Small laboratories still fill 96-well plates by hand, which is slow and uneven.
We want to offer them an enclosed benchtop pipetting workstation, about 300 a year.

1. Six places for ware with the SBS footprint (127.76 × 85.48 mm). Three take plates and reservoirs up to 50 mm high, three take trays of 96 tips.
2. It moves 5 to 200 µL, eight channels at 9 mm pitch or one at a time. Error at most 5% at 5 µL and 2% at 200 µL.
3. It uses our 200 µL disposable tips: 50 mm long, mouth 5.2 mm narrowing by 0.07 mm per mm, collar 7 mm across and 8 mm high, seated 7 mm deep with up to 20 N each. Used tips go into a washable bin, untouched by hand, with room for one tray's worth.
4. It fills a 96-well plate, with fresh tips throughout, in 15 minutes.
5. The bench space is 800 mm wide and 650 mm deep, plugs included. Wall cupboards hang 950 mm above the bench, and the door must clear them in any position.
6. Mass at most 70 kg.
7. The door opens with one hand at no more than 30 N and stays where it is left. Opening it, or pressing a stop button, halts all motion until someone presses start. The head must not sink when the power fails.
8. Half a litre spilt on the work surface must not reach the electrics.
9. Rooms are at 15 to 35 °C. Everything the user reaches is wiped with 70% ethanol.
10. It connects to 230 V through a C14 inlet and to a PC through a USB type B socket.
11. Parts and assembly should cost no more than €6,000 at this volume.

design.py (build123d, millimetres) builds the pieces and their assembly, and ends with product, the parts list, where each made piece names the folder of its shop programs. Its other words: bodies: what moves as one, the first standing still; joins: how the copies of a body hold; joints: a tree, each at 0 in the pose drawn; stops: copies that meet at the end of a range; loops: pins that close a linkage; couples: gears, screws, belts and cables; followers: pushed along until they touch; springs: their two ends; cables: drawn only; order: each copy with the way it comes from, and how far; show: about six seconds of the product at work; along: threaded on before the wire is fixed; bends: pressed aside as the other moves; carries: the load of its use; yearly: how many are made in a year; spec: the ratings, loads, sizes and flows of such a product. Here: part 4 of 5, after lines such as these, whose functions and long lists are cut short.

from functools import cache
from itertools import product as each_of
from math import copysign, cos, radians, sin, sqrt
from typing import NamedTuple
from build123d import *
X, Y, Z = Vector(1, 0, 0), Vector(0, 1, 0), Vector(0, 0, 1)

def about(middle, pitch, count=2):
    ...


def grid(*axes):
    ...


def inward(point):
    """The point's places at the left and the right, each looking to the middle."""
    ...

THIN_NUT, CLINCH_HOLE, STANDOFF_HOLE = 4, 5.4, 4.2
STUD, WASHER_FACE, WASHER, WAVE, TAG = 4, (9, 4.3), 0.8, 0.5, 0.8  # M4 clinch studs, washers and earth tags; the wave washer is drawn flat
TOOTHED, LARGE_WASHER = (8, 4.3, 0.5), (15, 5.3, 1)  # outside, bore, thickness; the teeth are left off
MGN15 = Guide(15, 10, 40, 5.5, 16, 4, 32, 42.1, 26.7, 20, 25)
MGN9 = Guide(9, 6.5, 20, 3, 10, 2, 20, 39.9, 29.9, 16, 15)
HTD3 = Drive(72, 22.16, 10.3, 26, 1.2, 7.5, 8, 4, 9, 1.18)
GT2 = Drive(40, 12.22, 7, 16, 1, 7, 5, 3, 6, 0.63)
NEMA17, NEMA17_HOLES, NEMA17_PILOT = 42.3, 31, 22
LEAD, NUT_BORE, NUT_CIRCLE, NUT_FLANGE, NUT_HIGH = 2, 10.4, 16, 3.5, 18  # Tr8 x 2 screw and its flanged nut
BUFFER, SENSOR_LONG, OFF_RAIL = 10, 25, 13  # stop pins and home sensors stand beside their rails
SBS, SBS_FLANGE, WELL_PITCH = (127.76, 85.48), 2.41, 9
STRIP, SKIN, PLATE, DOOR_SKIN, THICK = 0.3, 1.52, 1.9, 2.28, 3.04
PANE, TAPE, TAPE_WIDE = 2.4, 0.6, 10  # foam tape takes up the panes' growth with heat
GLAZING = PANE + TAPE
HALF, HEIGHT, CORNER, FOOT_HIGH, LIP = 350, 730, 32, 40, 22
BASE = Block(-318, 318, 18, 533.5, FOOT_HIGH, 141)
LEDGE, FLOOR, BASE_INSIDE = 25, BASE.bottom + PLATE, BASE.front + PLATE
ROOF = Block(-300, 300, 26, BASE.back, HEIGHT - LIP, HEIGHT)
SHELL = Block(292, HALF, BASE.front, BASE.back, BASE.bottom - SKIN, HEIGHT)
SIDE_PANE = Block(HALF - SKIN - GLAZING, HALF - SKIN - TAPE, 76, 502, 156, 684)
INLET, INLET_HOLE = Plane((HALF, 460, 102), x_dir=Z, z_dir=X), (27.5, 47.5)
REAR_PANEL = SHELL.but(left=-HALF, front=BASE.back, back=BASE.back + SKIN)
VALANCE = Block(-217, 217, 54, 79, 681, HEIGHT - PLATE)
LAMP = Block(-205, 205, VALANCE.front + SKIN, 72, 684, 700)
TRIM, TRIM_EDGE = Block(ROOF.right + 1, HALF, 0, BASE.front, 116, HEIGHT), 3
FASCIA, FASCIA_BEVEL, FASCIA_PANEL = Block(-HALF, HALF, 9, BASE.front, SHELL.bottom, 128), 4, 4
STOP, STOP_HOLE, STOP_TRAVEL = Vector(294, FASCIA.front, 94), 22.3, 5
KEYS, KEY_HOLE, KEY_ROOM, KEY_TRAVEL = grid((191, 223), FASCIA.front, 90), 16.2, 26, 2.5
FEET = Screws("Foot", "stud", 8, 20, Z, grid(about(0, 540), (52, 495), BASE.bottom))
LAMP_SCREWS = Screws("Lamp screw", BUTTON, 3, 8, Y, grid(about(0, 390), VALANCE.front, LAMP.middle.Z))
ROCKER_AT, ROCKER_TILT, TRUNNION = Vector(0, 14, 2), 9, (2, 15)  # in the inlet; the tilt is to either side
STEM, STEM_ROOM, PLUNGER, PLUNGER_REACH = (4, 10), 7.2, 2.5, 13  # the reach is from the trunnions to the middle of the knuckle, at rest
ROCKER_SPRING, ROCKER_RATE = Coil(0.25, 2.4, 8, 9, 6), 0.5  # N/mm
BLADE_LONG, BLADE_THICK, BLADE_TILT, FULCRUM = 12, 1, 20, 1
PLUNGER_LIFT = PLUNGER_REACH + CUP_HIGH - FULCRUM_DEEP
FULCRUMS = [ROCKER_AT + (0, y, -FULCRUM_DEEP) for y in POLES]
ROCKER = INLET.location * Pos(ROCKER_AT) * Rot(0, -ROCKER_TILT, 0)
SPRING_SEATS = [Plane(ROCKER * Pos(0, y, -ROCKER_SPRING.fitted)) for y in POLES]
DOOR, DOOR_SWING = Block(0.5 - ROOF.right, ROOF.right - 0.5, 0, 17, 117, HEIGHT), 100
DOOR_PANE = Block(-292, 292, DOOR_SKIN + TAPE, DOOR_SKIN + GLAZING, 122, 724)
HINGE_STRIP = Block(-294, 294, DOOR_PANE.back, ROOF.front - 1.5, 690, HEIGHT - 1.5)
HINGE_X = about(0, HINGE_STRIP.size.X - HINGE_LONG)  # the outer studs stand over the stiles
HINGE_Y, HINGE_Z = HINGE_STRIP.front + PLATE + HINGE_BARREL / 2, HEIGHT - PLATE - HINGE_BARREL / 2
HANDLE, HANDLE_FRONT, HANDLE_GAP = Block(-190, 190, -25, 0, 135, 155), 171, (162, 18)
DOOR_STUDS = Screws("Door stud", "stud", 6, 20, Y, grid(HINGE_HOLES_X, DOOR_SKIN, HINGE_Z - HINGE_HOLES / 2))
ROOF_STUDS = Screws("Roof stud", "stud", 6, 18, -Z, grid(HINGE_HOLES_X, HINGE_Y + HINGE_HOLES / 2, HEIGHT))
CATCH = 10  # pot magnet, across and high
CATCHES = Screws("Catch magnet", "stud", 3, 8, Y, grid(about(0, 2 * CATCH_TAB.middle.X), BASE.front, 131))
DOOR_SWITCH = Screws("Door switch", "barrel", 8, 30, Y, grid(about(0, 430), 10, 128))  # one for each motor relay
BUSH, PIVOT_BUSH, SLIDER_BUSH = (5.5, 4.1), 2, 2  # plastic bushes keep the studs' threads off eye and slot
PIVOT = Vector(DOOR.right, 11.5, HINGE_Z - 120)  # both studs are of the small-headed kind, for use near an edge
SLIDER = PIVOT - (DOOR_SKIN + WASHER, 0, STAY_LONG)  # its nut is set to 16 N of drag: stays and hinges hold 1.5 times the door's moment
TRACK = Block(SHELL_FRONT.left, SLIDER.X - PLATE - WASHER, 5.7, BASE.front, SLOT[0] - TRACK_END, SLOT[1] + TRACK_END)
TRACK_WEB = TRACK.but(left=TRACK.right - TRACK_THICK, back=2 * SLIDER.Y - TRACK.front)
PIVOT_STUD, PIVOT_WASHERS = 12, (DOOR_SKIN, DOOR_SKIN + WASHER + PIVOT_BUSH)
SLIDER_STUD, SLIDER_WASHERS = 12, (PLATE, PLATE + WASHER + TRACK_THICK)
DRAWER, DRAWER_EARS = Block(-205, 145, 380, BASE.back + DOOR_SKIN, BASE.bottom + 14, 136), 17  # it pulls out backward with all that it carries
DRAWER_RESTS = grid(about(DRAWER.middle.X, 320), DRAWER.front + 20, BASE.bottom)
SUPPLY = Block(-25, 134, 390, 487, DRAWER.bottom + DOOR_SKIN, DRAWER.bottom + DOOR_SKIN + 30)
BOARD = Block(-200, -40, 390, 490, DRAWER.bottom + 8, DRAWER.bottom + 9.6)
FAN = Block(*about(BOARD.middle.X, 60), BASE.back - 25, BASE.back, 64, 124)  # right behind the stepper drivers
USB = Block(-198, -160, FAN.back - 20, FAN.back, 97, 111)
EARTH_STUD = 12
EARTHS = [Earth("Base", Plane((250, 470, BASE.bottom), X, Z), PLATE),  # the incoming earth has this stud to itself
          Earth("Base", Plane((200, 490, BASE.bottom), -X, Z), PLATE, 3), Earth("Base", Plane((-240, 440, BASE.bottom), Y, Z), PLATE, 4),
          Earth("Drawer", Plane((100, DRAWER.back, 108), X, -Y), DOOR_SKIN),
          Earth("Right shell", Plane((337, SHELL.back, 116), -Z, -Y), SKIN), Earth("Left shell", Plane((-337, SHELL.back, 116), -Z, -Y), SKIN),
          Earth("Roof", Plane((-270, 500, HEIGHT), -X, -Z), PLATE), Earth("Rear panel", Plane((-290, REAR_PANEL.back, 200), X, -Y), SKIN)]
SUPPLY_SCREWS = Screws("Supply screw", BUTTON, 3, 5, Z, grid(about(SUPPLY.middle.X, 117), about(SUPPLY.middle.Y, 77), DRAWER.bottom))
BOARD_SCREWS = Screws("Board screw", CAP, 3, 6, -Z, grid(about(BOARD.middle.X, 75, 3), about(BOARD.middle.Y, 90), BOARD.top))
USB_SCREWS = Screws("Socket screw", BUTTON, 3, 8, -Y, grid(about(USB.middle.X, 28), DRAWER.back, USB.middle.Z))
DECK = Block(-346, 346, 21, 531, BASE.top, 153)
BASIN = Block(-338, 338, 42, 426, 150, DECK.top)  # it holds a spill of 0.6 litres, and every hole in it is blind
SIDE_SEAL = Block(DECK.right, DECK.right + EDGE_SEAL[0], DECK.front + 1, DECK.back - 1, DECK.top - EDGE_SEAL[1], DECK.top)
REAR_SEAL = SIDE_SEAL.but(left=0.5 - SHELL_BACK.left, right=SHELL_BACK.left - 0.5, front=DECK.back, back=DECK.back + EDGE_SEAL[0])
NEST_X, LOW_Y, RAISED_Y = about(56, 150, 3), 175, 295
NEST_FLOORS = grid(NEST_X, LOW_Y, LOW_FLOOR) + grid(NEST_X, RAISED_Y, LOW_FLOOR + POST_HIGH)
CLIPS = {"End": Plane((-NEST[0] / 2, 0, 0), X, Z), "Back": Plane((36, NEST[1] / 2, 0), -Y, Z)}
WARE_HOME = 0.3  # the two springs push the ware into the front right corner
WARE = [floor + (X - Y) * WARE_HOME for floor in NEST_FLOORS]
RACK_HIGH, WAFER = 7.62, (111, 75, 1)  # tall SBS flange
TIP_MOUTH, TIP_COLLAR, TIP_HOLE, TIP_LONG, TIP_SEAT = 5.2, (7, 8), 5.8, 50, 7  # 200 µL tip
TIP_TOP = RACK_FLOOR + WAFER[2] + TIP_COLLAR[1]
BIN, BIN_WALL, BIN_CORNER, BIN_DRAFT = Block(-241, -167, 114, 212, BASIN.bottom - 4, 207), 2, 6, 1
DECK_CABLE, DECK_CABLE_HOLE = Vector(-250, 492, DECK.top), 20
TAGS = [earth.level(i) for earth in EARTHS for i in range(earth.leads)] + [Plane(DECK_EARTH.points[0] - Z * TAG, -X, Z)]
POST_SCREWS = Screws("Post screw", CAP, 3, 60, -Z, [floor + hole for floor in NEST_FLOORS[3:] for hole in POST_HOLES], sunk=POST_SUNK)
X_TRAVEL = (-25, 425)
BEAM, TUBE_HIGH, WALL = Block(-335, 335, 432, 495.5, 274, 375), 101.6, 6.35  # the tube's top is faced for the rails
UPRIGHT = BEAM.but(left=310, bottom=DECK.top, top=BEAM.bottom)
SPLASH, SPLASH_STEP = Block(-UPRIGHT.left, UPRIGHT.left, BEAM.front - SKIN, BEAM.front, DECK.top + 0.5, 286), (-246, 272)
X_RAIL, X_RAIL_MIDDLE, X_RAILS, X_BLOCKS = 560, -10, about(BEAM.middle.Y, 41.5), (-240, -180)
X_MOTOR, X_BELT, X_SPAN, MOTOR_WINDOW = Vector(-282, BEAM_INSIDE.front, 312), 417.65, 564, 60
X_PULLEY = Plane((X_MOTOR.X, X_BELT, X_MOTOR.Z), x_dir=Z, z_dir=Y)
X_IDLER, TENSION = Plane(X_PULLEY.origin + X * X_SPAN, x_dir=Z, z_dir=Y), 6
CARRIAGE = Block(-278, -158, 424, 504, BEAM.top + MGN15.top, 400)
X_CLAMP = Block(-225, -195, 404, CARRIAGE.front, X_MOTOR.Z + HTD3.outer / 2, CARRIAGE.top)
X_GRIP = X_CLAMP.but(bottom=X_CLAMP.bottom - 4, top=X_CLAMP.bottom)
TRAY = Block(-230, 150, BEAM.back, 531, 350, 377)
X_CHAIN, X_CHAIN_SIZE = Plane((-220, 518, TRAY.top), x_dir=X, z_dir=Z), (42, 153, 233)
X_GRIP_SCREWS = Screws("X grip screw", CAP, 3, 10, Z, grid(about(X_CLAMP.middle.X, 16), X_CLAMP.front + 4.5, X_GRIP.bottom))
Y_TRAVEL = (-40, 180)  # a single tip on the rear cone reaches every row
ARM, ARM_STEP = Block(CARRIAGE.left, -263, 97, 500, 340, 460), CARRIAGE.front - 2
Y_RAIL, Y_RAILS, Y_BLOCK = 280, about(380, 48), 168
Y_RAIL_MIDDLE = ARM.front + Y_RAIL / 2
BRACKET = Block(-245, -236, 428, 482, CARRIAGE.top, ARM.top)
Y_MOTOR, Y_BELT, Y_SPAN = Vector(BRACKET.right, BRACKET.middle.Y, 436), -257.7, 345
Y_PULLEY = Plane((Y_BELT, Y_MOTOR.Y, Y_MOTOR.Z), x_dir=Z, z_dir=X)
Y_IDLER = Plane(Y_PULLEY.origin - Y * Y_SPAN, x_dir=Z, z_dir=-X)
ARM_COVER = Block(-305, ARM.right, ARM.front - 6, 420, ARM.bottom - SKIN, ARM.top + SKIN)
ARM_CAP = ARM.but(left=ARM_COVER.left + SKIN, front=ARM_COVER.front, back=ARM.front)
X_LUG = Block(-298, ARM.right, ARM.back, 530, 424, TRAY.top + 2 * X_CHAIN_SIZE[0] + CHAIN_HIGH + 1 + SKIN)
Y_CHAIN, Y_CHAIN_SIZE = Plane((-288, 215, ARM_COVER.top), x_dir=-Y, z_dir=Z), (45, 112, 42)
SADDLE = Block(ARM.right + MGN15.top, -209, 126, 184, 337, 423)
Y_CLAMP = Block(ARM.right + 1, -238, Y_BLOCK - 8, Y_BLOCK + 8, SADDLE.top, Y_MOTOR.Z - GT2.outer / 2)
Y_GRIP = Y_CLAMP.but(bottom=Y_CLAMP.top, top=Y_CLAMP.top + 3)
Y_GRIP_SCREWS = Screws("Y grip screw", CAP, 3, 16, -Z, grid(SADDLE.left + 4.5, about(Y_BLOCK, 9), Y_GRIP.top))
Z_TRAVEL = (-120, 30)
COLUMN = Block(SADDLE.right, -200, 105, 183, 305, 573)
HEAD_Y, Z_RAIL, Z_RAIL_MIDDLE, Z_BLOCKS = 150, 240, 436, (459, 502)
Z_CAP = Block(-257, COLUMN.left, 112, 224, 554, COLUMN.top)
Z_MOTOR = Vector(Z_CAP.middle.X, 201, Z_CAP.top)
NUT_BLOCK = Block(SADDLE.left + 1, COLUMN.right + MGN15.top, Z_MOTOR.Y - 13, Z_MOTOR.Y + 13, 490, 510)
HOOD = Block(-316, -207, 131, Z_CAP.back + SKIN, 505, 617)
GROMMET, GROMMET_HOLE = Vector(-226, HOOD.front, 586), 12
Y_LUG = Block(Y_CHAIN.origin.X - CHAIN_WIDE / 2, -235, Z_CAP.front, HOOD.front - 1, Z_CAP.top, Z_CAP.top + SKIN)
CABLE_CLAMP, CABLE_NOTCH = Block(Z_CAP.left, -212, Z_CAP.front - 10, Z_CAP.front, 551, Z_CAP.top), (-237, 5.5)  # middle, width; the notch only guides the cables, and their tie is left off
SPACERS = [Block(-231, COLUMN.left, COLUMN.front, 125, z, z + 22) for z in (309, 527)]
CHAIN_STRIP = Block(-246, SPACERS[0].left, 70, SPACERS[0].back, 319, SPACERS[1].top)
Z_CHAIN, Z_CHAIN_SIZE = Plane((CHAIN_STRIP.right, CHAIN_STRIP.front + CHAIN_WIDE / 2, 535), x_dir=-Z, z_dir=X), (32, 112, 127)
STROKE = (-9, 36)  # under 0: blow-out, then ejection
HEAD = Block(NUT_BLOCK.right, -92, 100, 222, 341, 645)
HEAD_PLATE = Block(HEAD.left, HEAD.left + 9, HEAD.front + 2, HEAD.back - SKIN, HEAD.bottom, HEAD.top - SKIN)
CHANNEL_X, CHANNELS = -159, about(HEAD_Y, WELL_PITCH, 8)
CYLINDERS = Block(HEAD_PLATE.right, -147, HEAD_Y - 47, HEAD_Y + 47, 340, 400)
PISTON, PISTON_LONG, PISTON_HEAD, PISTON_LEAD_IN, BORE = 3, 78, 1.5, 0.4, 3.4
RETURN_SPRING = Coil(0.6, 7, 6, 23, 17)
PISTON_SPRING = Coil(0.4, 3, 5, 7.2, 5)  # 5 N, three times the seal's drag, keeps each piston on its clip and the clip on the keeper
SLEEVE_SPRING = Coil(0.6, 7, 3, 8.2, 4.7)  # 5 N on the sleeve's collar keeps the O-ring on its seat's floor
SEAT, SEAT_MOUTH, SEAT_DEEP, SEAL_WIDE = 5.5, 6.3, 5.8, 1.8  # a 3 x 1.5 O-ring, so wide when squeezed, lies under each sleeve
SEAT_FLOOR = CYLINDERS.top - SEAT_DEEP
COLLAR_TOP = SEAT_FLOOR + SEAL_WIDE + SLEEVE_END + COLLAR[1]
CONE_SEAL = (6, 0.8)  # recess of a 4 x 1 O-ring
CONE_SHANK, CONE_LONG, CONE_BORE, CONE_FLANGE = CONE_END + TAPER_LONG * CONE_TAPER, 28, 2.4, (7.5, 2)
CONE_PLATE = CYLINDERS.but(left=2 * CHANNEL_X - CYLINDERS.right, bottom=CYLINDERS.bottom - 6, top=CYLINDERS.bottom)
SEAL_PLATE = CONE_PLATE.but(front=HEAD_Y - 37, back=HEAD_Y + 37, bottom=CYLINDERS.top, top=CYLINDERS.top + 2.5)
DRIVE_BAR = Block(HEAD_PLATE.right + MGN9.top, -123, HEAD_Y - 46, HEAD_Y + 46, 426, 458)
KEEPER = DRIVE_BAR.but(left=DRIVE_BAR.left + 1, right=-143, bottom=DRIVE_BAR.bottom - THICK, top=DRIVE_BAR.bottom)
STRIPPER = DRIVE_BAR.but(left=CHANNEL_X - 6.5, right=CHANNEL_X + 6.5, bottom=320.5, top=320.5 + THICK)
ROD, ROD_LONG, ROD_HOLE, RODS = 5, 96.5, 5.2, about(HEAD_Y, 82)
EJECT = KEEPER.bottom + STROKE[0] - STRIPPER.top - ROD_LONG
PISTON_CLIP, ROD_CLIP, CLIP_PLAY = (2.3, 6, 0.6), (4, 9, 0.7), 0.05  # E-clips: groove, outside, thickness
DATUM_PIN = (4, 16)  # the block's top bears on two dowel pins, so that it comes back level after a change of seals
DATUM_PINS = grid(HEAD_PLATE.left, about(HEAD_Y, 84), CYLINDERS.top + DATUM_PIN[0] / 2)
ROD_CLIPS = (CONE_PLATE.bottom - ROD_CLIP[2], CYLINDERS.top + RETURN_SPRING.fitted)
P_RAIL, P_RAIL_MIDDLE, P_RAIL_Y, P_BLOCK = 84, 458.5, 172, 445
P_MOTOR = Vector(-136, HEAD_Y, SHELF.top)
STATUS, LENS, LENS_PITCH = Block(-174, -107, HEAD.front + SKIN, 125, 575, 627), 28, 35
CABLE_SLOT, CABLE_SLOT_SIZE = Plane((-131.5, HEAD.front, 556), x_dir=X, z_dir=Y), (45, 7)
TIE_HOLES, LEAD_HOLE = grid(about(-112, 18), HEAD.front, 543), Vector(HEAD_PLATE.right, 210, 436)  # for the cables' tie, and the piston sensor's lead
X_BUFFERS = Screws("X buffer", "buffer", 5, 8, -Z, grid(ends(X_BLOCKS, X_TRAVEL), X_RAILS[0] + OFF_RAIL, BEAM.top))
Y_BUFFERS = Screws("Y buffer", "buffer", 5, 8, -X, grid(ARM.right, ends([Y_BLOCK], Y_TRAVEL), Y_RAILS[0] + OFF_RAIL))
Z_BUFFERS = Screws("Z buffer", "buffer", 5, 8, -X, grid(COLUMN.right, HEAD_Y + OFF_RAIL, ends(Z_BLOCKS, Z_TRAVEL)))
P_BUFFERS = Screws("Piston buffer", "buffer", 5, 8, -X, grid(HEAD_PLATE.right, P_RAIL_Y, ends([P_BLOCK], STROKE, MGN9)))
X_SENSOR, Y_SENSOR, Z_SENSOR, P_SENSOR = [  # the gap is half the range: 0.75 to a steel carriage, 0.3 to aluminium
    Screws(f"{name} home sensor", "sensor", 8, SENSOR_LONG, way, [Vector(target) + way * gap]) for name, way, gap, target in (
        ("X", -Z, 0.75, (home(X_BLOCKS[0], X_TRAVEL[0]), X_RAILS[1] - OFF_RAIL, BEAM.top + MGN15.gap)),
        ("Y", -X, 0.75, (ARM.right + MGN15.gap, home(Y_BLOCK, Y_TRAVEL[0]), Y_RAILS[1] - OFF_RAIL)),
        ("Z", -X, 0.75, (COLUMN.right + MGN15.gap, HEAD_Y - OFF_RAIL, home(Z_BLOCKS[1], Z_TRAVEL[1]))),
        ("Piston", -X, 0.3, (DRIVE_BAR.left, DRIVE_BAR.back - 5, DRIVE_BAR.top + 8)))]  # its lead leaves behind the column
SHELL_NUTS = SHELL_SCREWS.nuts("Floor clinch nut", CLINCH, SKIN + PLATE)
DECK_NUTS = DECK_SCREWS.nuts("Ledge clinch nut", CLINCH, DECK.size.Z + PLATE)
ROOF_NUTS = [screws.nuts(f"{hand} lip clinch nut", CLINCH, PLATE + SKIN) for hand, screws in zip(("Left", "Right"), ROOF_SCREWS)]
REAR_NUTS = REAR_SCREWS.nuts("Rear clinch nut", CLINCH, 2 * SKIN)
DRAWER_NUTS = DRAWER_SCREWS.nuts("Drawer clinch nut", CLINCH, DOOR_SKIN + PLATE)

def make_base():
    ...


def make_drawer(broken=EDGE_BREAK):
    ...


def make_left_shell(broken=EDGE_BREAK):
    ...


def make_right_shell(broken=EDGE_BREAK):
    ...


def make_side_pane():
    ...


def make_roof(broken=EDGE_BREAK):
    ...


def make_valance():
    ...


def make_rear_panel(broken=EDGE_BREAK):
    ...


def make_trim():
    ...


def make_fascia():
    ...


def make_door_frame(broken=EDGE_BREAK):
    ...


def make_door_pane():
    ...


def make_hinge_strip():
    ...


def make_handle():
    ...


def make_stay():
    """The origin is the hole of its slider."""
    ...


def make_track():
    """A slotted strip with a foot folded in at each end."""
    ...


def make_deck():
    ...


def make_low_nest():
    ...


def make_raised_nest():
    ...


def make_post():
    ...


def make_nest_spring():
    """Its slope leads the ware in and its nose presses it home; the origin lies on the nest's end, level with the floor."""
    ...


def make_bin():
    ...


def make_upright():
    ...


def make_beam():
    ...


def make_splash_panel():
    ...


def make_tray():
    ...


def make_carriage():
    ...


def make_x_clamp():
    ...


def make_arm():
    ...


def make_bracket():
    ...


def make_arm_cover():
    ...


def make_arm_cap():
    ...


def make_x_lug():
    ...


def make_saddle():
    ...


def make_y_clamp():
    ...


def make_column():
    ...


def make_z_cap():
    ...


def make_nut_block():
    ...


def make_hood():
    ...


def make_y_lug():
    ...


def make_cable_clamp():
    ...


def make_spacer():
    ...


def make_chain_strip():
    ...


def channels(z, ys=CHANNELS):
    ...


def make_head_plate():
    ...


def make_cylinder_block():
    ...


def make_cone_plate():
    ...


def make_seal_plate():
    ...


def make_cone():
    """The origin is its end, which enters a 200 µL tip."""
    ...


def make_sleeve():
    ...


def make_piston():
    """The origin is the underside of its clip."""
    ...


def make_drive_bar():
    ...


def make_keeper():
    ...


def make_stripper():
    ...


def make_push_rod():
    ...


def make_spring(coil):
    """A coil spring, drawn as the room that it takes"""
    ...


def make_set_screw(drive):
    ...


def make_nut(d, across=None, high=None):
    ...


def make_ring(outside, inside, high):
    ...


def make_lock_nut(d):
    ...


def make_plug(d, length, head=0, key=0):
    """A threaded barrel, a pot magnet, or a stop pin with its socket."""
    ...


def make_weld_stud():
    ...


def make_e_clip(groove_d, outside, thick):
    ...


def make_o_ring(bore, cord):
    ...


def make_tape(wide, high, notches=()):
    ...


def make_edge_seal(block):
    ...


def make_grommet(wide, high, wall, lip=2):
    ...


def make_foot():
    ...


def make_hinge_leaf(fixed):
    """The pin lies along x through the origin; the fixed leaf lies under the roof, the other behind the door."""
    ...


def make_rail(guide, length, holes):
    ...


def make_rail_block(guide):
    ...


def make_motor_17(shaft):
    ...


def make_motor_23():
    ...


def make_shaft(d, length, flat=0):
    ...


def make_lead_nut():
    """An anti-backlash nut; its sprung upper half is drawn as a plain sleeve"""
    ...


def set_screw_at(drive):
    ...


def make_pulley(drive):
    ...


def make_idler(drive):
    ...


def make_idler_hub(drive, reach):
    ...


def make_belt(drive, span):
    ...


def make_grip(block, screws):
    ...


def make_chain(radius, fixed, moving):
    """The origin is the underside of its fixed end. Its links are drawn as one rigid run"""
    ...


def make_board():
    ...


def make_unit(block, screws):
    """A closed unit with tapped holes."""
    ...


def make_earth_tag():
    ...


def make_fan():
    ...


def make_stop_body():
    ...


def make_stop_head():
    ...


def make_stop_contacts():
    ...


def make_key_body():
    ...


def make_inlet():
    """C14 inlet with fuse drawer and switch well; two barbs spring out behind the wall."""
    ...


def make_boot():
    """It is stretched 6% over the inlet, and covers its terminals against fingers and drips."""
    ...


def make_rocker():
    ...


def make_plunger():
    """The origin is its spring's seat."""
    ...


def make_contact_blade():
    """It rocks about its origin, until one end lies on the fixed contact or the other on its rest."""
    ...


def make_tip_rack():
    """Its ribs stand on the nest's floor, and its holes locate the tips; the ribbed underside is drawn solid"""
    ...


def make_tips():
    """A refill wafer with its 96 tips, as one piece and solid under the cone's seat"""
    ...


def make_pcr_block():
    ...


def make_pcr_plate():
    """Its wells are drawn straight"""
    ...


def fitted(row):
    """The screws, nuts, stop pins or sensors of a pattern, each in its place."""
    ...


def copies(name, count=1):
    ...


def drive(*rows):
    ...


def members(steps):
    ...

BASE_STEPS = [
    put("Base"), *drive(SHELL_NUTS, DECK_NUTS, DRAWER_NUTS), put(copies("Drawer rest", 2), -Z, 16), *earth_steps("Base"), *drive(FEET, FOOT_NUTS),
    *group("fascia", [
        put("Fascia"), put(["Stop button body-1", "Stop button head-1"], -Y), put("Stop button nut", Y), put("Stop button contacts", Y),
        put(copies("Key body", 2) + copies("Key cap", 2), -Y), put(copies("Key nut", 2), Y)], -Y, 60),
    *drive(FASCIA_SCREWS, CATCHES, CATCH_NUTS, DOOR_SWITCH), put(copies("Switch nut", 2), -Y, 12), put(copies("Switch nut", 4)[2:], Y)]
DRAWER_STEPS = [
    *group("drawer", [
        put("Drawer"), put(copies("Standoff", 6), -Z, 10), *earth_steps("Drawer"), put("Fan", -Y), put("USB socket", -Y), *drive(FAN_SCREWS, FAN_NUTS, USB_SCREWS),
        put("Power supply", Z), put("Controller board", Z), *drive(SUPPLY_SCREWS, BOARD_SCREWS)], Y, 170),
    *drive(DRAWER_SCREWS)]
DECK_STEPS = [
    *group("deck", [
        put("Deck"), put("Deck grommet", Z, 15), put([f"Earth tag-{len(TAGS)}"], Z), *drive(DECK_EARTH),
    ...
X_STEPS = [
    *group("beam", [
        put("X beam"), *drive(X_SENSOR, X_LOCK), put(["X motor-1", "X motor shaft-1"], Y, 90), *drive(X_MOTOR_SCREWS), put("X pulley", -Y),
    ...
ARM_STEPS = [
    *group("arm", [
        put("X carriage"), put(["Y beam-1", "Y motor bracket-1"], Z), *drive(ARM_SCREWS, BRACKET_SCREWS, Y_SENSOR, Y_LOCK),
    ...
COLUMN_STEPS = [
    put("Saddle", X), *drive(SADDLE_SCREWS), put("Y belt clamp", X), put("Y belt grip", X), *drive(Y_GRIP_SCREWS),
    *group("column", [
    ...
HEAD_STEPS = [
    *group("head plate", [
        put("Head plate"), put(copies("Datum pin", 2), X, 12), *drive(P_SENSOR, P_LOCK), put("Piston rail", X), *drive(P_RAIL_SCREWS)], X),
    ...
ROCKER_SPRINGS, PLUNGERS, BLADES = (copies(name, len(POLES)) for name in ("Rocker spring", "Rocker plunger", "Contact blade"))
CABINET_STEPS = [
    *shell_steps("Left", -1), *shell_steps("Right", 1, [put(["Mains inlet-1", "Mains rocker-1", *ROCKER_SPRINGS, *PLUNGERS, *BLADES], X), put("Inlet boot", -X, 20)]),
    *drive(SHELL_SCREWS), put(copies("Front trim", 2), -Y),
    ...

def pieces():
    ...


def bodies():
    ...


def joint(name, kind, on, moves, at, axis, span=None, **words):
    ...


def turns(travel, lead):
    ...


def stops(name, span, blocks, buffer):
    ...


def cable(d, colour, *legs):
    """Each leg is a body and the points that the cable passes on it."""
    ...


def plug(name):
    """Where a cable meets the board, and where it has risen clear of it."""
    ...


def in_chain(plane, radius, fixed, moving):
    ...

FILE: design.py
def cables():
    """Cables are tied at both ends of each chain and roll with it; ties and plugs are left off"""
    riser = [DECK_CABLE - Z * 40, DECK_CABLE - Z * 14, DECK_CABLE + Z * 15, (-250, 512, 250)]
    to_arm = [("frame", *riser, (-245, 518, 360), *in_chain(X_CHAIN, *X_CHAIN_SIZE)), ("arm", (-310, 505, 471), (-300, 470, 471))]
    to_column = [*to_arm, ("arm", (-288, 400, 471), *in_chain(Y_CHAIN, *Y_CHAIN_SIZE)), ("column", (-288, 160, 563), (-275, 168, 580))]
    to_head = [*to_column, ("column", (-245, 155, 583), *[GROMMET + Y * y for y in (12, 3, -6)], (-237, 108, 572), (-235, 97, 568), (-224, 85, 560), *in_chain(Z_CHAIN, *Z_CHAIN_SIZE)),
               ("head", (-148, 84, 566), *[CABLE_SLOT.offset(y).origin for y in (-9, -2, 8)])]
    terminal = [Vector(SUPPLY.right, y, SUPPLY.middle.Z) for y in about(SUPPLY.middle.Y, 9.5, 7)]
    inlet = [[INLET.from_local_coords(p) for p in ((x, y, -24), (x, y / 2, -32), (x, y / 5, -40), (x, y / 5, -47))] for x, y in ((3, 14), (-3, 14), (0, -11.5))]
    mains, *bonds, drawer, right, left, roof, rear, deck = [[tag.from_local_coords(p) for p in ((18, 0, 2), (25, 0, 4), (32, 0, 12))] for tag in TAGS]
    up_the_wall = [(-338, 522, 300), (-340, 524, 400), (-340, 524, 660)]
    return [
        cable(2.6, "brown", ("frame", *inlet[0], (280, 420, 100), (220, 380, 80), terminal[0] + X * 20, terminal[0])),
        cable(2.6, "blue", ("frame", *inlet[1], (280, 425, 90), (220, 390, 75), terminal[1] + X * 17, terminal[1])),
        *[cable(2.6, "green", ("frame", *way)) for way in (
            [*inlet[2], (290, 462, 85), *mains[::-1]], [*bonds[0], (155, 505, 90), *drawer[::-1]], [*bonds[1], terminal[2] + X * 20, terminal[2]],
            [*bonds[2], (240, 470, 72), (310, 505, 72), *right[::-1]], [*bonds[3], *riser[:3], *deck[::-1]], [*bonds[4], *riser[:3], *rear[::-1]],
            [*bonds[5], *riser, *up_the_wall, (-318, 510, 698), (-292, 500, 700), (-292, 500, 718), roof[0]], [*bonds[6], (-310, 480, 75), *left[::-1]])],
        *[cable(2.6, colour, ("frame", end, end + (9, 0, 8), end + (-5, 0, 26), (0, 425, 100), *[p + Y * dy for p in plug("supply")[::-1]]))
          for colour, end, dy in (("red", terminal[6], -2.5), ("black", terminal[4], 2.5))],
        cable(4, "grey", ("frame", *plug("stop"), (100, 250, 95), STOP + Y * 70, STOP + Y * 47)),
        *[cable(1.6, colour, ("frame", *[p + Y * pole for p in plug(name)], (50, 250, 100 + pole), end + (pole, 25, 0), end + X * pole))
          for name, end in [("door", point + Y * DOOR_SWITCH.length) for point in DOOR_SWITCH.points] + [("keys", key + Y * 26) for key in KEYS]
          for colour, pole in (("grey", -1.25), ("white", 1.25))],
        cable(3, "black", ("frame", *plug("fan"), (FAN.right + 15, FAN.middle.Y, FAN.middle.Z), (FAN.right, FAN.middle.Y, FAN.middle.Z))),
        cable(4, "black", ("frame", *plug("usb"), (USB.middle.X, USB.front - 20, USB.middle.Z), (USB.middle.X, USB.front, USB.middle.Z))),
        cable(3, "black", ("frame", *plug("lamp"), *riser, *up_the_wall, (-320, 500, 702), (-315, 110, 702),
                           (LAMP.left - 25, LAMP.middle.Y, LAMP.middle.Z), (LAMP.left, LAMP.middle.Y, LAMP.middle.Z))),
        cable(4, "black", ("frame", *plug("x"), *riser, (X_MOTOR.X, 508, 295), X_MOTOR + Y * 56)),
        cable(3, "black", ("frame", *plug("x home"), *riser, (-300, 508, 300), (-333, 505, 338),
                           *grid(-339, (498, 488, 478), 344), (-332, 472, 344), (-300, 472, 344), X_SENSOR.points[0] - Z * SENSOR_LONG)),
        cable(4, "black", ("frame", *plug("y")), *to_arm, ("arm", (-260, 460, 470), (-205, Y_MOTOR.Y, 468), (-202, Y_MOTOR.Y, Y_MOTOR.Z + NEMA17 / 2))),
        cable(4, "black", ("frame", *plug("z")), *to_column, ("column", (-268, 195, 600), Z_MOTOR + (-NEMA17 / 2, 0, 33))),
        cable(4, "black", ("frame", *plug("pistons")), *to_head, ("head", P_MOTOR + (0, -NEMA17 / 2, 27))),
        # one six-core cable serves the status lamp (power on, motors live) and the three moving sensors, whose cores branch from it
        cable(4, "black", ("frame", *plug("signals")), *to_head, ("head", (STATUS.middle.X, STATUS.middle.Y, STATUS.bottom))),
        cable(1.6, "black", ("frame", *plug("signals")), *to_arm, ("arm", (-298, 440, 430), (-298, 145, 395), Y_SENSOR.points[0] - X * SENSOR_LONG)),
        cable(1.6, "black", ("frame", *plug("signals")), *to_column, ("column", (-266, 145, 545), Z_SENSOR.points[0] - X * SENSOR_LONG)),
        cable(1.6, "black", ("frame", *plug("signals")), *to_head,
              ("head", (-104, 115, 550), (-102, 195, 540), (-140, 210, 470), *[LEAD_HOLE + X * x for x in (12, 0, -14)],
               (-212, 201, 450), *[P_SENSOR.points[0] - X * (SENSOR_LONG + x) for x in (8, 0)]))]


def go(seconds, **to):
    leads = {"x": HTD3.turn, "y": GT2.turn, "z": LEAD, "piston": LEAD}
    return {"move": {f"{axis} motor": 360 * mm / leads[axis] for axis, mm in to.items()}, "seconds": seconds}


def act(name, joint_name, span, grip, at, by, curve, source="worked"):
    return {"act": name, "joint": joint_name, "from": span[0], "to": span[1], "grip": grip, "at": list(at), "hold": "Base-1",
            "by": by, "curve": curve, "source": source}


AS_SOLD = "usual for such a bought unit"
DOOR_GRIP = (0, HANDLE.front + 3, HANDLE.middle.Z)
BRAKES = [pair for i in (1, 2) for pair in ([f"Hinge leaf-{i}", f"Hinge body-{i}"], [f"Slider washer-{2 * i}", f"Stay track-{i}"])]
PLATE_CLIPS, RACK_CLIPS = [[[f"Nest spring-{i + more}", ware] for more in (0, len(NEST_FLOORS))] for i, ware in ((1, "PCR block-1"), (5, "Tip rack-2"))]
FIRST_COLUMN = WARE_HOME - 5.5 * WELL_PITCH - CHANNEL_X
PICK_UP = WARE[-1].Z + TIP_TOP - TIP_SEAT - (CYLINDERS.bottom - CONE_LONG)

product = {
    "name": "Benchtop automated pipetting workstation",
    "yearly": 300,
    "pieces": pieces(),
    "bodies": bodies(),
    "joins": [
        # nuts, standoffs and studs are self-clinching: the sheet flows into a groove under a ribbed head, which is not drawn
        *[[nut, "Base-1", "press"] for nut in members(drive(SHELL_NUTS, DECK_NUTS, DRAWER_NUTS)) + copies("Drawer rest", 2)],
        *[[standoff, "Drawer-1", "press"] for standoff in copies("Standoff", 6)], *[[pin, "Head plate-1", "press"] for pin in copies("Datum pin", 2)],
        *[[seal, "Deck-1", "glue"] for seal in copies("Side seal", 2) + ["Rear seal-1"]],
        *[[nut, f"{hand} shell-1", "press"] for i, hand in enumerate(("Left", "Right"))
          for nut in members(drive(ROOF_NUTS[i])) + copies(REAR_NUTS.name, 6)[3 * i:3 * i + 3]],
        *[[tape, face, "glue"] for tape, *faces in (("Side tape-1", "Side pane-1", "Left shell-1"), ("Side tape-2", "Side pane-2", "Right shell-1"),
                                                    ("Door tape-1", "Door pane-1", "Door frame-1")) for face in faces],
        *[[disc, "Door pane-1", "glue"] for disc in copies("Strike", 2) + copies("Switch magnet", 2)],
        *[[stud, "Door frame-1", "weld"] for stud in copies("Door stud", 4)],
        *[[stud, "Roof-1", "press"] for stud in copies(ROOF_STUDS.name, 4)], ["Lamp valance-1", "Roof-1", "weld"], ["Mains inlet-1", "Right shell-1", "snap"],
        ["Inlet boot-1", "Mains inlet-1", "press"], *[[f"Earth stud-{i}", f"{earth.panel}-1", "press"] for i, earth in enumerate(EARTHS, 1)],
        *[join for i in (1, 2) for join in ([f"Pivot stud-{i}", "Door frame-1", "press"], [f"Slider stud-{i}", f"Stay-{i}", "press"])],
        # the nests' springs also press the racks into their corners
        ["PCR plate-1", "PCR block-1", "rests"], *[[f"Tips-{i}", f"Tip rack-{i}", "rests"] for i in (1, 2, 3)],
        *[[f"Tip rack-{i}", f"Raised nest-{i}", "rests"] for i in (1, 3)]],

    "joints": [
        # the second hinge and the friction sliders of both stays also hold the door
        joint("door", "hinge", "frame", "door", (0, HINGE_Y, HINGE_Z), -X, (0, DOOR_SWING), holds_by=["Hinge leaf-1", "Hinge body-1"]),
        *[joint(f"stay {i}", "hinge", "door", f"stay {i}", place.offset(DOOR_SKIN + WASHER).origin, X) for i, place in enumerate(inward(PIVOT), 1)],
        joint("x motor", "hinge", "frame", "x rotor", X_PULLEY.origin, Y, turns(X_TRAVEL, HTD3.turn)),
        joint("x idler", "hinge", "frame", "x idler", X_IDLER.origin, Y),
        joint("x", "slide", "frame", "arm", (X_BLOCKS[0], X_RAILS[0], CARRIAGE.bottom), X, X_TRAVEL),
        joint("y motor", "hinge", "arm", "y rotor", Y_PULLEY.origin, X, turns(Y_TRAVEL, GT2.turn)),
        joint("y idler", "hinge", "arm", "y idler", Y_IDLER.origin, X),
        joint("y", "slide", "arm", "column", (SADDLE.left, Y_BLOCK, Y_RAILS[0]), Y, Y_TRAVEL),
        joint("z motor", "hinge", "column", "z rotor", Z_MOTOR, -Z, turns(Z_TRAVEL, LEAD)),
        joint("z", "slide", "column", "head", (HEAD.left, HEAD_Y, Z_BLOCKS[0]), Z, Z_TRAVEL),
        joint("piston motor", "hinge", "head", "piston rotor", P_MOTOR, -Z, turns(STROKE, LEAD)),
        joint("pistons", "slide", "head", "pistons", (DRIVE_BAR.left, P_RAIL_Y, P_BLOCK), Z, STROKE),
        joint("eject", "slide", "head", "stripper", (CHANNEL_X, HEAD_Y, STRIPPER.top), Z, (EJECT, 0)),
        joint("stop", "slide", "frame", "stop", STOP, Y, (0, STOP_TRAVEL)),
        *[joint(name, "slide", "frame", name, key, Y, (0, KEY_TRAVEL)) for name, key in zip(("start", "pause"), KEYS)],
        joint("mains", "hinge", "frame", "rocker", ROCKER.position, INLET.y_dir, (0, 2 * ROCKER_TILT)),
        *[joint(f"plunger {i}", "slide", "rocker", f"plunger {i}", seat.origin, seat.z_dir, (0, PLUNGER_LIFT)) for i, seat in enumerate(SPRING_SEATS, 1)],
        *[joint(f"blade {i}", "hinge", "frame", f"blade {i}", INLET.from_local_coords(p), -INLET.y_dir, (0, 2 * BLADE_TILT)) for i, p in enumerate(FULCRUMS, 1)],
        # the hand goes on to carry these out through the door, and the other two racks lift out likewise
        *[joint(name, "slide", "frame", name, at, Z, (0, lift), lifts_off=True, after={"door": DOOR_SWING})
          for name, at, lift in (("bin", BIN.middle, 30), ("plate", NEST_FLOORS[0], 30), ("tips", NEST_FLOORS[4], 55))]],
    "stops": [
        {"joint": "door", "at": 0, "between": ["Strike-1", "Catch magnet-1"]}, {"joint": "door", "at": DOOR_SWING, "between": ["Slider bush-2", "Stay track-2"]},
        *stops("x", X_TRAVEL, ("X block-1", "X block-3"), X_BUFFERS.name), *stops("y", Y_TRAVEL, ("Y block-1", "Y block-1"), Y_BUFFERS.name),
        *stops("z", Z_TRAVEL, ("Z block-1", "Z block-2"), Z_BUFFERS.name), *stops("pistons", STROKE, ("Piston block-1", "Piston block-1"), P_BUFFERS.name),
        {"joint": "eject", "at": 0, "between": ["Rod clip-1", "Cone plate-1"]},
        *[{"joint": "mains", "at": end, "between": [BLADES[0], "Mains inlet-1"]} for end in (0, 2 * ROCKER_TILT)]],
    "loops": [{"between": ["frame", f"stay {i}"], "type": "slot", "at": list(place.offset(SLIDER.X - TRACK_WEB.middle.X).origin), "axis": list(X), "along": list(Z)}
              for i, place in enumerate(inward(SLIDER), 1)]
    + [{"between": [f"plunger {i}", f"blade {i}"], "at": list(seat.offset(ROCKER_SPRING.fitted - PLUNGER_REACH).origin), "axis": list(INLET.y_dir)}
       for i, seat in enumerate(SPRING_SEATS, 1)],
    "couples": [
        *[couple for axis, kind in (("X", HTD3), ("Y", GT2)) for couple in (
            {"follows": f"{axis.lower()} idler", "drive": f"{axis.lower()} motor", "between": [f"{axis} idler-1", f"{axis} pulley-1"], "belt": f"{axis} belt-1"},
            {"follows": axis.lower(), "drive": f"{axis.lower()} motor", "ratio": kind.turn / 360,
             "between": [f"{axis} belt clamp-1", f"{axis} pulley-1"], "belt": f"{axis} belt-1"})],
        {"follows": "z", "drive": "z motor", "ratio": LEAD / 360, "between": ["Z lead nut-1", "Z lead screw-1"]},
        {"follows": "pistons", "drive": "piston motor", "ratio": LEAD / 360, "between": ["Piston lead nut-1", "Piston lead screw-1"]}],
    "followers": [{"joint": "eject", "between": ["Push rod-1", "Keeper-1"], "toward": 1}],
    "springs": [{"copy": f"Return spring-{i + 1}", "from": ["head", [CHANNEL_X, y, CYLINDERS.top]], "to": ["stripper", [CHANNEL_X, y, ROD_CLIPS[1]]]}
                for i, y in enumerate(RODS)]
    + [{"copy": ROCKER_SPRINGS[i - 1], "from": [f"plunger {i}", list(seat.origin)], "to": ["rocker", list(seat.offset(ROCKER_SPRING.fitted).origin)]}
       for i, seat in enumerate(SPRING_SEATS, 1)],
    "bends": PLATE_CLIPS + RACK_CLIPS,
    "order": BASE_STEPS + DECK_STEPS + X_STEPS + ARM_STEPS + COLUMN_STEPS + HEAD_STEPS + CABINET_STEPS + DRAWER_STEPS,
    "cables": cables(),
    "carries": [{"on": ["Tips-2"], "newtons": 160}, {"on": ["Low nest-2"], "newtons": 10}],
    "show": [
        {"move": {"door": DOOR_SWING}, "seconds": 0.8}, {"move": {"door": 0}, "seconds": 0.8}, {"light": True, "seconds": 0.2},
        go(0.8, x=NEST_X[1] + FIRST_COLUMN, y=WARE[-1].Y - HEAD_Y), go(0.5, z=PICK_UP), go(0.5, z=0),
        go(0.7, x=NEST_X[0] + FIRST_COLUMN, y=WARE[0].Y - HEAD_Y), go(0.5, z=-100), go(0.4, piston=35), go(0.4, piston=-3), go(0.4, z=-40),
        go(0.5, x=X_TRAVEL[0] + 2, y=BIN.middle.Y - HEAD_Y), go(0.3, piston=STROKE[0]), go(0.5, x=0, y=0, z=0, piston=0)],
    "spec": {
        "size": [None, 560, HEIGHT], "grams": 60000, "volts": 230, "watts": 150, "range_c": [15, 35],
        "mates": [["Low nest-2", "SBS nest"], ["Raised nest-2", "SBS nest"], ["Tip cone-1", "tip cone 200"], ["Cone plate-1", "pitch 9"]],
        "wetted": ["Tips-1", "PCR plate-1"], "meets": ["water", "ethanol"],
        # rated: the torque at the current that each driver is set to, 2 A for X and 1.7 A for the others
        "work": [{"drive": "x motor", "by": "motor", "out": "x", "travel": X_TRAVEL[1] - X_TRAVEL[0], "newtons": 30, "rated": 600},
                 {"drive": "y motor", "by": "motor", "out": "y", "travel": Y_TRAVEL[1] - Y_TRAVEL[0], "newtons": 20, "rated": 300},
                 {"drive": "z motor", "by": "motor", "out": "z", "travel": Z_TRAVEL[1] - Z_TRAVEL[0], "newtons": 160, "rated": 300},
                 {"drive": "piston motor", "by": "motor", "out": "pistons", "travel": STROKE[1] - STROKE[0], "newtons": 100, "rated": 300}],
        "loads": [{"on": "Cone plate-1", "newtons": 160, "way": [0, 0, 1]}],
        "acts": [
            act("switch on", "mains", (0, 2 * ROCKER_TILT), "Mains rocker-1", ROCKER.position + (3, 0, 7), [*ROCKER_SPRINGS, *map(list, zip(PLUNGERS, BLADES))],
                [[0, 3], [4.5, 1.7], [ROCKER_TILT, 0.3], [13.5, -1.1], [2 * ROCKER_TILT, -2.6]]),
            act("door", "door", (0, DOOR_SWING), "Door handle-1", DOOR_GRIP, [*BRAKES, "Catch magnet-1", "Catch magnet-2"],
                [[0, 22], [1, 10], [30, 19], [60, 25], [75, 26], [DOOR_SWING, 24]]),
            act("tip rack in nest", "tips", (55, 0), "Tip rack-2", NEST_FLOORS[4] + (0, -SBS[1] / 2, RACK_HIGH / 2), RACK_CLIPS,
                [[55, -0.6], [3.4, -0.6], [2.8, 5], [2, 1.5], [0, 1.5]]),
            act("plate in nest", "plate", (30, 0), "PCR block-1", NEST_FLOORS[0] + (0, -40.5, 10), PLATE_CLIPS,
                [[30, -1.4], [3.4, -1.4], [2.8, 3.5], [2.3, 3.5], [1.6, 1], [0, 1]]),
            act("close door", "door", (DOOR_SWING, 0), "Door handle-1", DOOR_GRIP, BRAKES, [[DOOR_SWING, 5], [60, 7.5], [30, 8.5], [1, 8.5], [0, -4]]),
            act("key press", "start", (0, KEY_TRAVEL), "Key cap-1", KEYS[0] - Y * 2, ["bought return spring"], [[0, 2], [KEY_TRAVEL, 4]], AS_SOLD),
            act("emergency stop", "stop", (0, STOP_TRAVEL), "Stop button head-1", STOP - Y * 38, ["bought latch"], [[0, 10], [3, 40], [4, 15], [STOP_TRAVEL, 20]], AS_SOLD),
            act("lift", "bin", (0, 30), "Tip bin-1", (BIN.middle.X, BIN.front + BIN_WALL / 2, BIN.top - 6), [], [[0, 0.5], [30, 0.5]])]},
}

if __name__ == "__main__":
    assembly = Compound(children=[
        BASE.at * make_base(),  # Base-1
        SHELL.mirrored().at * make_left_shell(),  # Left shell-1
        SHELL.at * make_right_shell(),  # Right shell-1
        *[pane.at * make_side_pane() for pane in (SIDE_PANE.mirrored(), SIDE_PANE)],  # Side pane
        *[Plane(pane.middle + out * PANE / 2, Y, out).location * make_tape(pane.size.Y, pane.size.Z) for pane, out in ((SIDE_PANE.mirrored(), -X), (SIDE_PANE, X))],  # Side tape
        ROOF.at * make_roof(),  # Roof-1
        VALANCE.at * make_valance(),  # Lamp valance-1
        LAMP.at * make_unit(LAMP, LAMP_SCREWS),  # LED lamp-1
        REAR_PANEL.at * make_rear_panel(),  # Rear panel-1
        TRIM.mirrored().at * Pos(0, 0, TRIM.size.Z) * Rot(0, 180, 0) * make_trim(),  # Front trim-1
        TRIM.at * make_trim(),  # Front trim-2
        FASCIA.at * make_fascia(),  # Fascia-1
        *[place * make_foot() for place in FEET.places],  # Foot
        Pos(STOP) * Rot(90, 0, 0) * make_stop_body(),  # Stop button body-1
        Pos(STOP) * Rot(90, 0, 0) * make_stop_head(),  # Stop button head-1
        Pos(STOP + Y * FASCIA_PANEL) * Rot(-90, 0, 0) * make_ring(29, 22, 6),  # Stop button nut-1
        Pos(STOP) * Rot(90, 0, 0) * make_stop_contacts(),  # Stop button contacts-1
        *[Pos(key) * Rot(90, 0, 0) * make_key_body() for key in KEYS],  # Key body
        *[Pos(key + Y * 3) * Rot(90, 0, 0) * make_ring(12, 0, 5) for key in KEYS],  # Key cap
        *[Pos(key + Y * FASCIA_PANEL) * Rot(-90, 0, 0) * make_nut(16, 18, 3) for key in KEYS],  # Key nut
        INLET.location * make_inlet(),  # Mains inlet-1
        INLET.location * make_boot(),  # Inlet boot-1
        ROCKER * make_rocker(),  # Mains rocker-1
        *[seat.location * make_spring(ROCKER_SPRING) for seat in SPRING_SEATS],  # Rocker spring
        *[seat.location * make_plunger() for seat in SPRING_SEATS],  # Rocker plunger
        *[INLET.location * Pos(p) * Rot(0, BLADE_TILT, 0) * make_contact_blade() for p in FULCRUMS],  # Contact blade
        DRAWER.at * make_drawer(),  # Drawer-1
        *[Pos(point) * make_ring(STANDOFF_HOLE, 3, DRAWER.bottom - BASE.bottom) for point in DRAWER_RESTS],  # Drawer rest
        SUPPLY.at * make_unit(SUPPLY, SUPPLY_SCREWS),  # Power supply-1
        BOARD.at * make_board(),  # Controller board-1
        *[Pos(p.X, p.Y, DRAWER.bottom) * make_ring(STANDOFF_HOLE, 3, BOARD.bottom - DRAWER.bottom) for p in BOARD_SCREWS.points],  # Standoff
        FAN.at * make_fan(),  # Fan-1
        USB.at * make_unit(USB, USB_SCREWS),  # USB socket-1
        *[earth.place.location * make_ring(STUD, 0, EARTH_STUD) for earth in EARTHS],  # Earth stud
        *[earth.place.offset(earth.gauge).location * make_ring(*TOOTHED) for earth in EARTHS],  # Toothed washer
        *[tag.location * make_earth_tag() for tag in TAGS],  # Earth tag
        *[earth.level(earth.leads).location * make_lock_nut(STUD) for earth in EARTHS],  # Earth nut
        *[place * make_plug(CATCHES.d, CATCHES.length, CATCH) for place in CATCHES.places],  # Catch magnet
        *fitted(DOOR_SWITCH),  # Door switch
        *[Pos(p.X, y, p.Z) * Rot(turn, 0, 0) * make_nut(8, 13, THIN_NUT) for y, turn in ((BASE.front, 90), (BASE_INSIDE, -90)) for p in DOOR_SWITCH.points],  # Switch nut
        DOOR.at * make_door_frame(),  # Door frame-1
        DOOR_PANE.at * make_door_pane(),  # Door pane-1
        Pos(0, DOOR_SKIN, DOOR_PANE.middle.Z) * Rot(-90, 0, 0) * make_tape(DOOR_PANE.size.X, DOOR_PANE.size.Z, [(p.X, DOOR_PANE.middle.Z - p.Z) for p in DOOR_STUDS.points]),  # Door tape-1
        HINGE_STRIP.at * make_hinge_strip(),  # Hinge strip-1
        HANDLE.at * make_handle(),  # Door handle-1
        *[place.location * make_stay() for place in inward(SLIDER)],  # Stay
        TRACK.mirrored().at * Pos(0, 0, TRACK.size.Z) * Rot(0, 180, 0) * make_track(),  # Stay track-1
        TRACK.at * make_track(),  # Stay track-2
        *[place.location * make_ring(STUD, 0, PIVOT_STUD) for place in inward(PIVOT)],  # Pivot stud
        *[place.offset(z).location * make_ring(*WASHER_FACE, WASHER) for place in inward(PIVOT) for z in PIVOT_WASHERS],  # Pivot washer
        *[place.offset(PIVOT_WASHERS[0] + WASHER).location * make_ring(*BUSH, PIVOT_BUSH) for place in inward(PIVOT)],  # Pivot bush
        *[place.offset(PIVOT_WASHERS[1] + WASHER).location * make_lock_nut(STUD) for place in inward(PIVOT)],  # Pivot nut
        *[place.location * make_ring(STUD, 0, SLIDER_STUD) for place in inward(SLIDER)],  # Slider stud
        *[place.offset(z).location * make_ring(*WASHER_FACE, WASHER) for place in inward(SLIDER) for z in SLIDER_WASHERS],  # Slider washer
        *[place.offset(SLIDER_WASHERS[0] + WASHER).location * make_ring(*BUSH, SLIDER_BUSH) for place in inward(SLIDER)],  # Slider bush
        *[place.offset(SLIDER_WASHERS[1] + WASHER).location * make_ring(*WASHER_FACE, WAVE) for place in inward(SLIDER)],  # Wave washer
        *[place.offset(SLIDER_WASHERS[1] + WASHER + WAVE).location * make_lock_nut(STUD) for place in inward(SLIDER)],  # Slider nut
        *[Pos(point) * Rot(-90, 0, 0) * make_weld_stud() for point in DOOR_STUDS.points],  # Door stud
        *[Pos(point) * Rot(-90, 0, 0) * make_ring(12, 8.2, GLAZING) for point in DOOR_STUDS.points],  # Pane sleeve
        *[Pos(x, HINGE_Y, HINGE_Z) * make_hinge_leaf(True) for x in HINGE_X],  # Hinge body
        *[Pos(x, HINGE_Y, HINGE_Z) * make_hinge_leaf(False) for x in HINGE_X],  # Hinge leaf
        *[Pos(p.X, DOOR_PANE.back, p.Z) * Rot(-90, 0, 0) * make_ring(12, 0, p.Y - CATCH - DOOR_PANE.back) for p in CATCHES.points],  # Strike
        *[Pos(p.X, DOOR_PANE.back, p.Z) * Rot(-90, 0, 0) * make_ring(10, 0, 3) for p in DOOR_SWITCH.points],  # Switch magnet
        DECK.at * make_deck(),  # Deck-1
        *[seal.at * make_edge_seal(SIDE_SEAL) for seal in (SIDE_SEAL.mirrored(), SIDE_SEAL)],  # Side seal
        REAR_SEAL.at * make_edge_seal(REAR_SEAL),  # Rear seal-1
        *[Pos(floor) * make_low_nest() for floor in NEST_FLOORS[:3]],  # Low nest
        *[Pos(floor) * make_raised_nest() for floor in NEST_FLOORS[3:]],  # Raised nest
        *[Pos(p.X, p.Y, BASIN.bottom) * make_post() for p in POST_SCREWS.points],  # Post
        *[Pos(floor) * clip.location * make_nest_spring() for clip in CLIPS.values() for floor in NEST_FLOORS],  # Nest spring
        BIN.at * make_bin(),  # Tip bin-1
        Pos(WARE[0]) * make_pcr_block(),  # PCR block-1
        Pos(WARE[0]) * make_pcr_plate(),  # PCR plate-1
        *[Pos(floor) * make_tip_rack() for floor in WARE[3:]],  # Tip rack
        *[Pos(floor) * make_tips() for floor in WARE[3:]],  # Tips
        *[upright.at * make_upright() for upright in (UPRIGHT.mirrored(), UPRIGHT)],  # Upright
        BEAM.at * make_beam(),  # X beam-1
        SPLASH.at * make_splash_panel(),  # Splash panel-1
        TRAY.at * make_tray(),  # Chain tray-1
        X_CHAIN.location * make_chain(*X_CHAIN_SIZE),  # X chain-1
        *[Pos(X_RAIL_MIDDLE, y, BEAM.top) * make_rail(MGN15, X_RAIL, 14) for y in X_RAILS],  # X rail
        *[Pos(point) * make_rail_block(MGN15) for point in grid(X_BLOCKS, X_RAILS, BEAM.top)],  # X block
        Plane(X_MOTOR, x_dir=Z, z_dir=-Y).location * make_motor_23(),  # X motor-1
        Plane(X_MOTOR, x_dir=Z, z_dir=-Y).location * make_shaft(HTD3.bore, 21, 0.5),  # X motor shaft-1
        X_PULLEY.location * make_pulley(HTD3),  # X pulley-1
        X_PULLEY.location * set_screw_at(HTD3) * make_set_screw(HTD3),  # X set screw-1
        X_IDLER.location * make_idler(HTD3),  # X idler-1
        X_IDLER.location * make_idler_hub(HTD3, BEAM.front - X_BELT),  # X idler hub-1
        X_PULLEY.location * make_belt(HTD3, X_SPAN),  # X belt-1
        CARRIAGE.at * make_carriage(),  # X carriage-1
        X_CLAMP.at * make_x_clamp(),  # X belt clamp-1
        X_GRIP.at * make_grip(X_GRIP, X_GRIP_SCREWS),  # X belt grip-1
        X_LUG.at * make_x_lug(),  # X chain lug-1
        ARM.at * make_arm(),  # Y beam-1
        BRACKET.at * make_bracket(),  # Y motor bracket-1
        ARM_COVER.at * make_arm_cover(),  # Arm cover-1
        ARM_CAP.at * make_arm_cap(),  # Arm cap-1
        Y_CHAIN.location * make_chain(*Y_CHAIN_SIZE),  # Y chain-1
        *[Plane((ARM.right, Y_RAIL_MIDDLE, z), x_dir=Y, z_dir=X).location * make_rail(MGN15, Y_RAIL, 7) for z in Y_RAILS],  # Y rail
        *[Plane((ARM.right, Y_BLOCK, z), x_dir=Y, z_dir=X).location * make_rail_block(MGN15) for z in Y_RAILS],  # Y block
        Plane(Y_MOTOR, x_dir=Z, z_dir=-X).location * make_motor_17(GT2.bore),  # Y motor-1
        Plane(Y_MOTOR, x_dir=Z, z_dir=-X).location * make_shaft(GT2.bore, 24, 0.5),  # Y motor shaft-1
        Y_PULLEY.location * make_pulley(GT2),  # Y pulley-1
        Y_PULLEY.location * set_screw_at(GT2) * make_set_screw(GT2),  # Y set screw-1
        Y_IDLER.location * make_idler(GT2),  # Y idler-1
        Y_IDLER.location * make_idler_hub(GT2, Y_BELT - ARM.right),  # Y idler hub-1
        Y_PULLEY.location * make_belt(GT2, Y_SPAN),  # Y belt-1
        SADDLE.at * make_saddle(),  # Saddle-1
        Y_CLAMP.at * make_y_clamp(),  # Y belt clamp-1
        Y_GRIP.at * make_grip(Y_GRIP, Y_GRIP_SCREWS),  # Y belt grip-1
        COLUMN.at * make_column(),  # Z column-1
        Z_CAP.at * make_z_cap(),  # Z cap-1
        HOOD.at * make_hood(),  # Z motor cover-1
        Pos(GROMMET) * Rot(-90, 0, 0) * make_grommet(GROMMET_HOLE, GROMMET_HOLE, SKIN),  # Grommet-1
        Pos(DECK_CABLE - Z * DECK.size.Z) * make_grommet(DECK_CABLE_HOLE, DECK_CABLE_HOLE, DECK.size.Z),  # Deck grommet-1
        CABLE_SLOT.location * make_grommet(*CABLE_SLOT_SIZE, SKIN, lip=1),  # Slot grommet-1
        Y_LUG.at * make_y_lug(),  # Y chain lug-1
        CABLE_CLAMP.at * make_cable_clamp(),  # Cable clamp-1
        SPACERS[0].at * make_spacer(),  # Strip spacer-1
        SPACERS[1].at * Pos(0, 0, SPACERS[1].size.Z) * Rot(180, 0, 0) * make_spacer(),  # Strip spacer-2
        CHAIN_STRIP.at * make_chain_strip(),  # Chain strip-1
        Z_CHAIN.location * make_chain(*Z_CHAIN_SIZE),  # Z chain-1
        Plane((COLUMN.right, HEAD_Y, Z_RAIL_MIDDLE), x_dir=Z, z_dir=X).location * make_rail(MGN15, Z_RAIL, 6),  # Z rail-1
        *[Plane((COLUMN.right, HEAD_Y, z), x_dir=Z, z_dir=X).location * make_rail_block(MGN15) for z in Z_BLOCKS],  # Z block
        Pos(Z_MOTOR) * Rot(180, 0, 0) * make_motor_17(8),  # Z motor-1
        Pos(Z_MOTOR) * Rot(180, 0, 0) * make_shaft(8, 200),  # Z lead screw-1
        Pos(Z_MOTOR.X, Z_MOTOR.Y, NUT_BLOCK.top) * make_lead_nut(),  # Z lead nut-1
        NUT_BLOCK.at * make_nut_block(),  # Nut block-1
        HEAD_PLATE.at * make_head_plate(),  # Head plate-1
        *[Plane(point, z_dir=X).location * make_ring(DATUM_PIN[0], 0, DATUM_PIN[1]) for point in DATUM_PINS],  # Datum pin
        CYLINDERS.at * make_cylinder_block(),  # Cylinder block-1
        CONE_PLATE.at * make_cone_plate(),  # Cone plate-1
        SEAL_PLATE.at * make_seal_plate(),  # Seal plate-1
        *[Pos(point) * make_cone() for point in channels(CYLINDERS.bottom - CONE_LONG)],  # Tip cone
        *[Pos(point) * make_o_ring(4, 1) for point in channels(CYLINDERS.bottom + CONE_SEAL[1] / 2)],  # Cone seal
        *[Pos(point) * make_o_ring(PISTON, 1.5) for point in channels(SEAT_FLOOR + SEAL_WIDE / 2)],  # Piston seal
        *[Pos(point) * make_sleeve() for point in channels(SEAT_FLOOR + SEAL_WIDE)],  # Guide sleeve
        *[Pos(point) * make_spring(SLEEVE_SPRING) for point in channels(COLLAR_TOP)],  # Sleeve spring

        *[Pos(point) * make_piston() for point in channels(KEEPER.top - CLIP_PLAY)],  # Piston
        *[Pos(point) * make_spring(PISTON_SPRING) for point in channels(KEEPER.top + PISTON_CLIP[2] + PISTON_HEAD)],  # Piston spring
        *[Pos(point) * make_e_clip(*PISTON_CLIP) for point in channels(KEEPER.top)],  # Piston clip
        KEEPER.at * make_keeper(),  # Keeper-1
        DRIVE_BAR.at * make_drive_bar(),  # Drive bar-1
        STRIPPER.at * make_stripper(),  # Tip stripper-1
        *[Pos(point) * make_push_rod() for point in channels(STRIPPER.top, RODS)],  # Push rod
        *[Pos(point) * make_e_clip(*ROD_CLIP) for point in channels(ROD_CLIPS, RODS)],  # Rod clip
        *[Pos(point) * make_spring(RETURN_SPRING) for point in channels(CYLINDERS.top, RODS)],  # Return spring
        Plane((HEAD_PLATE.right, P_RAIL_Y, P_RAIL_MIDDLE), x_dir=Z, z_dir=X).location * make_rail(MGN9, P_RAIL, 4),  # Piston rail-1
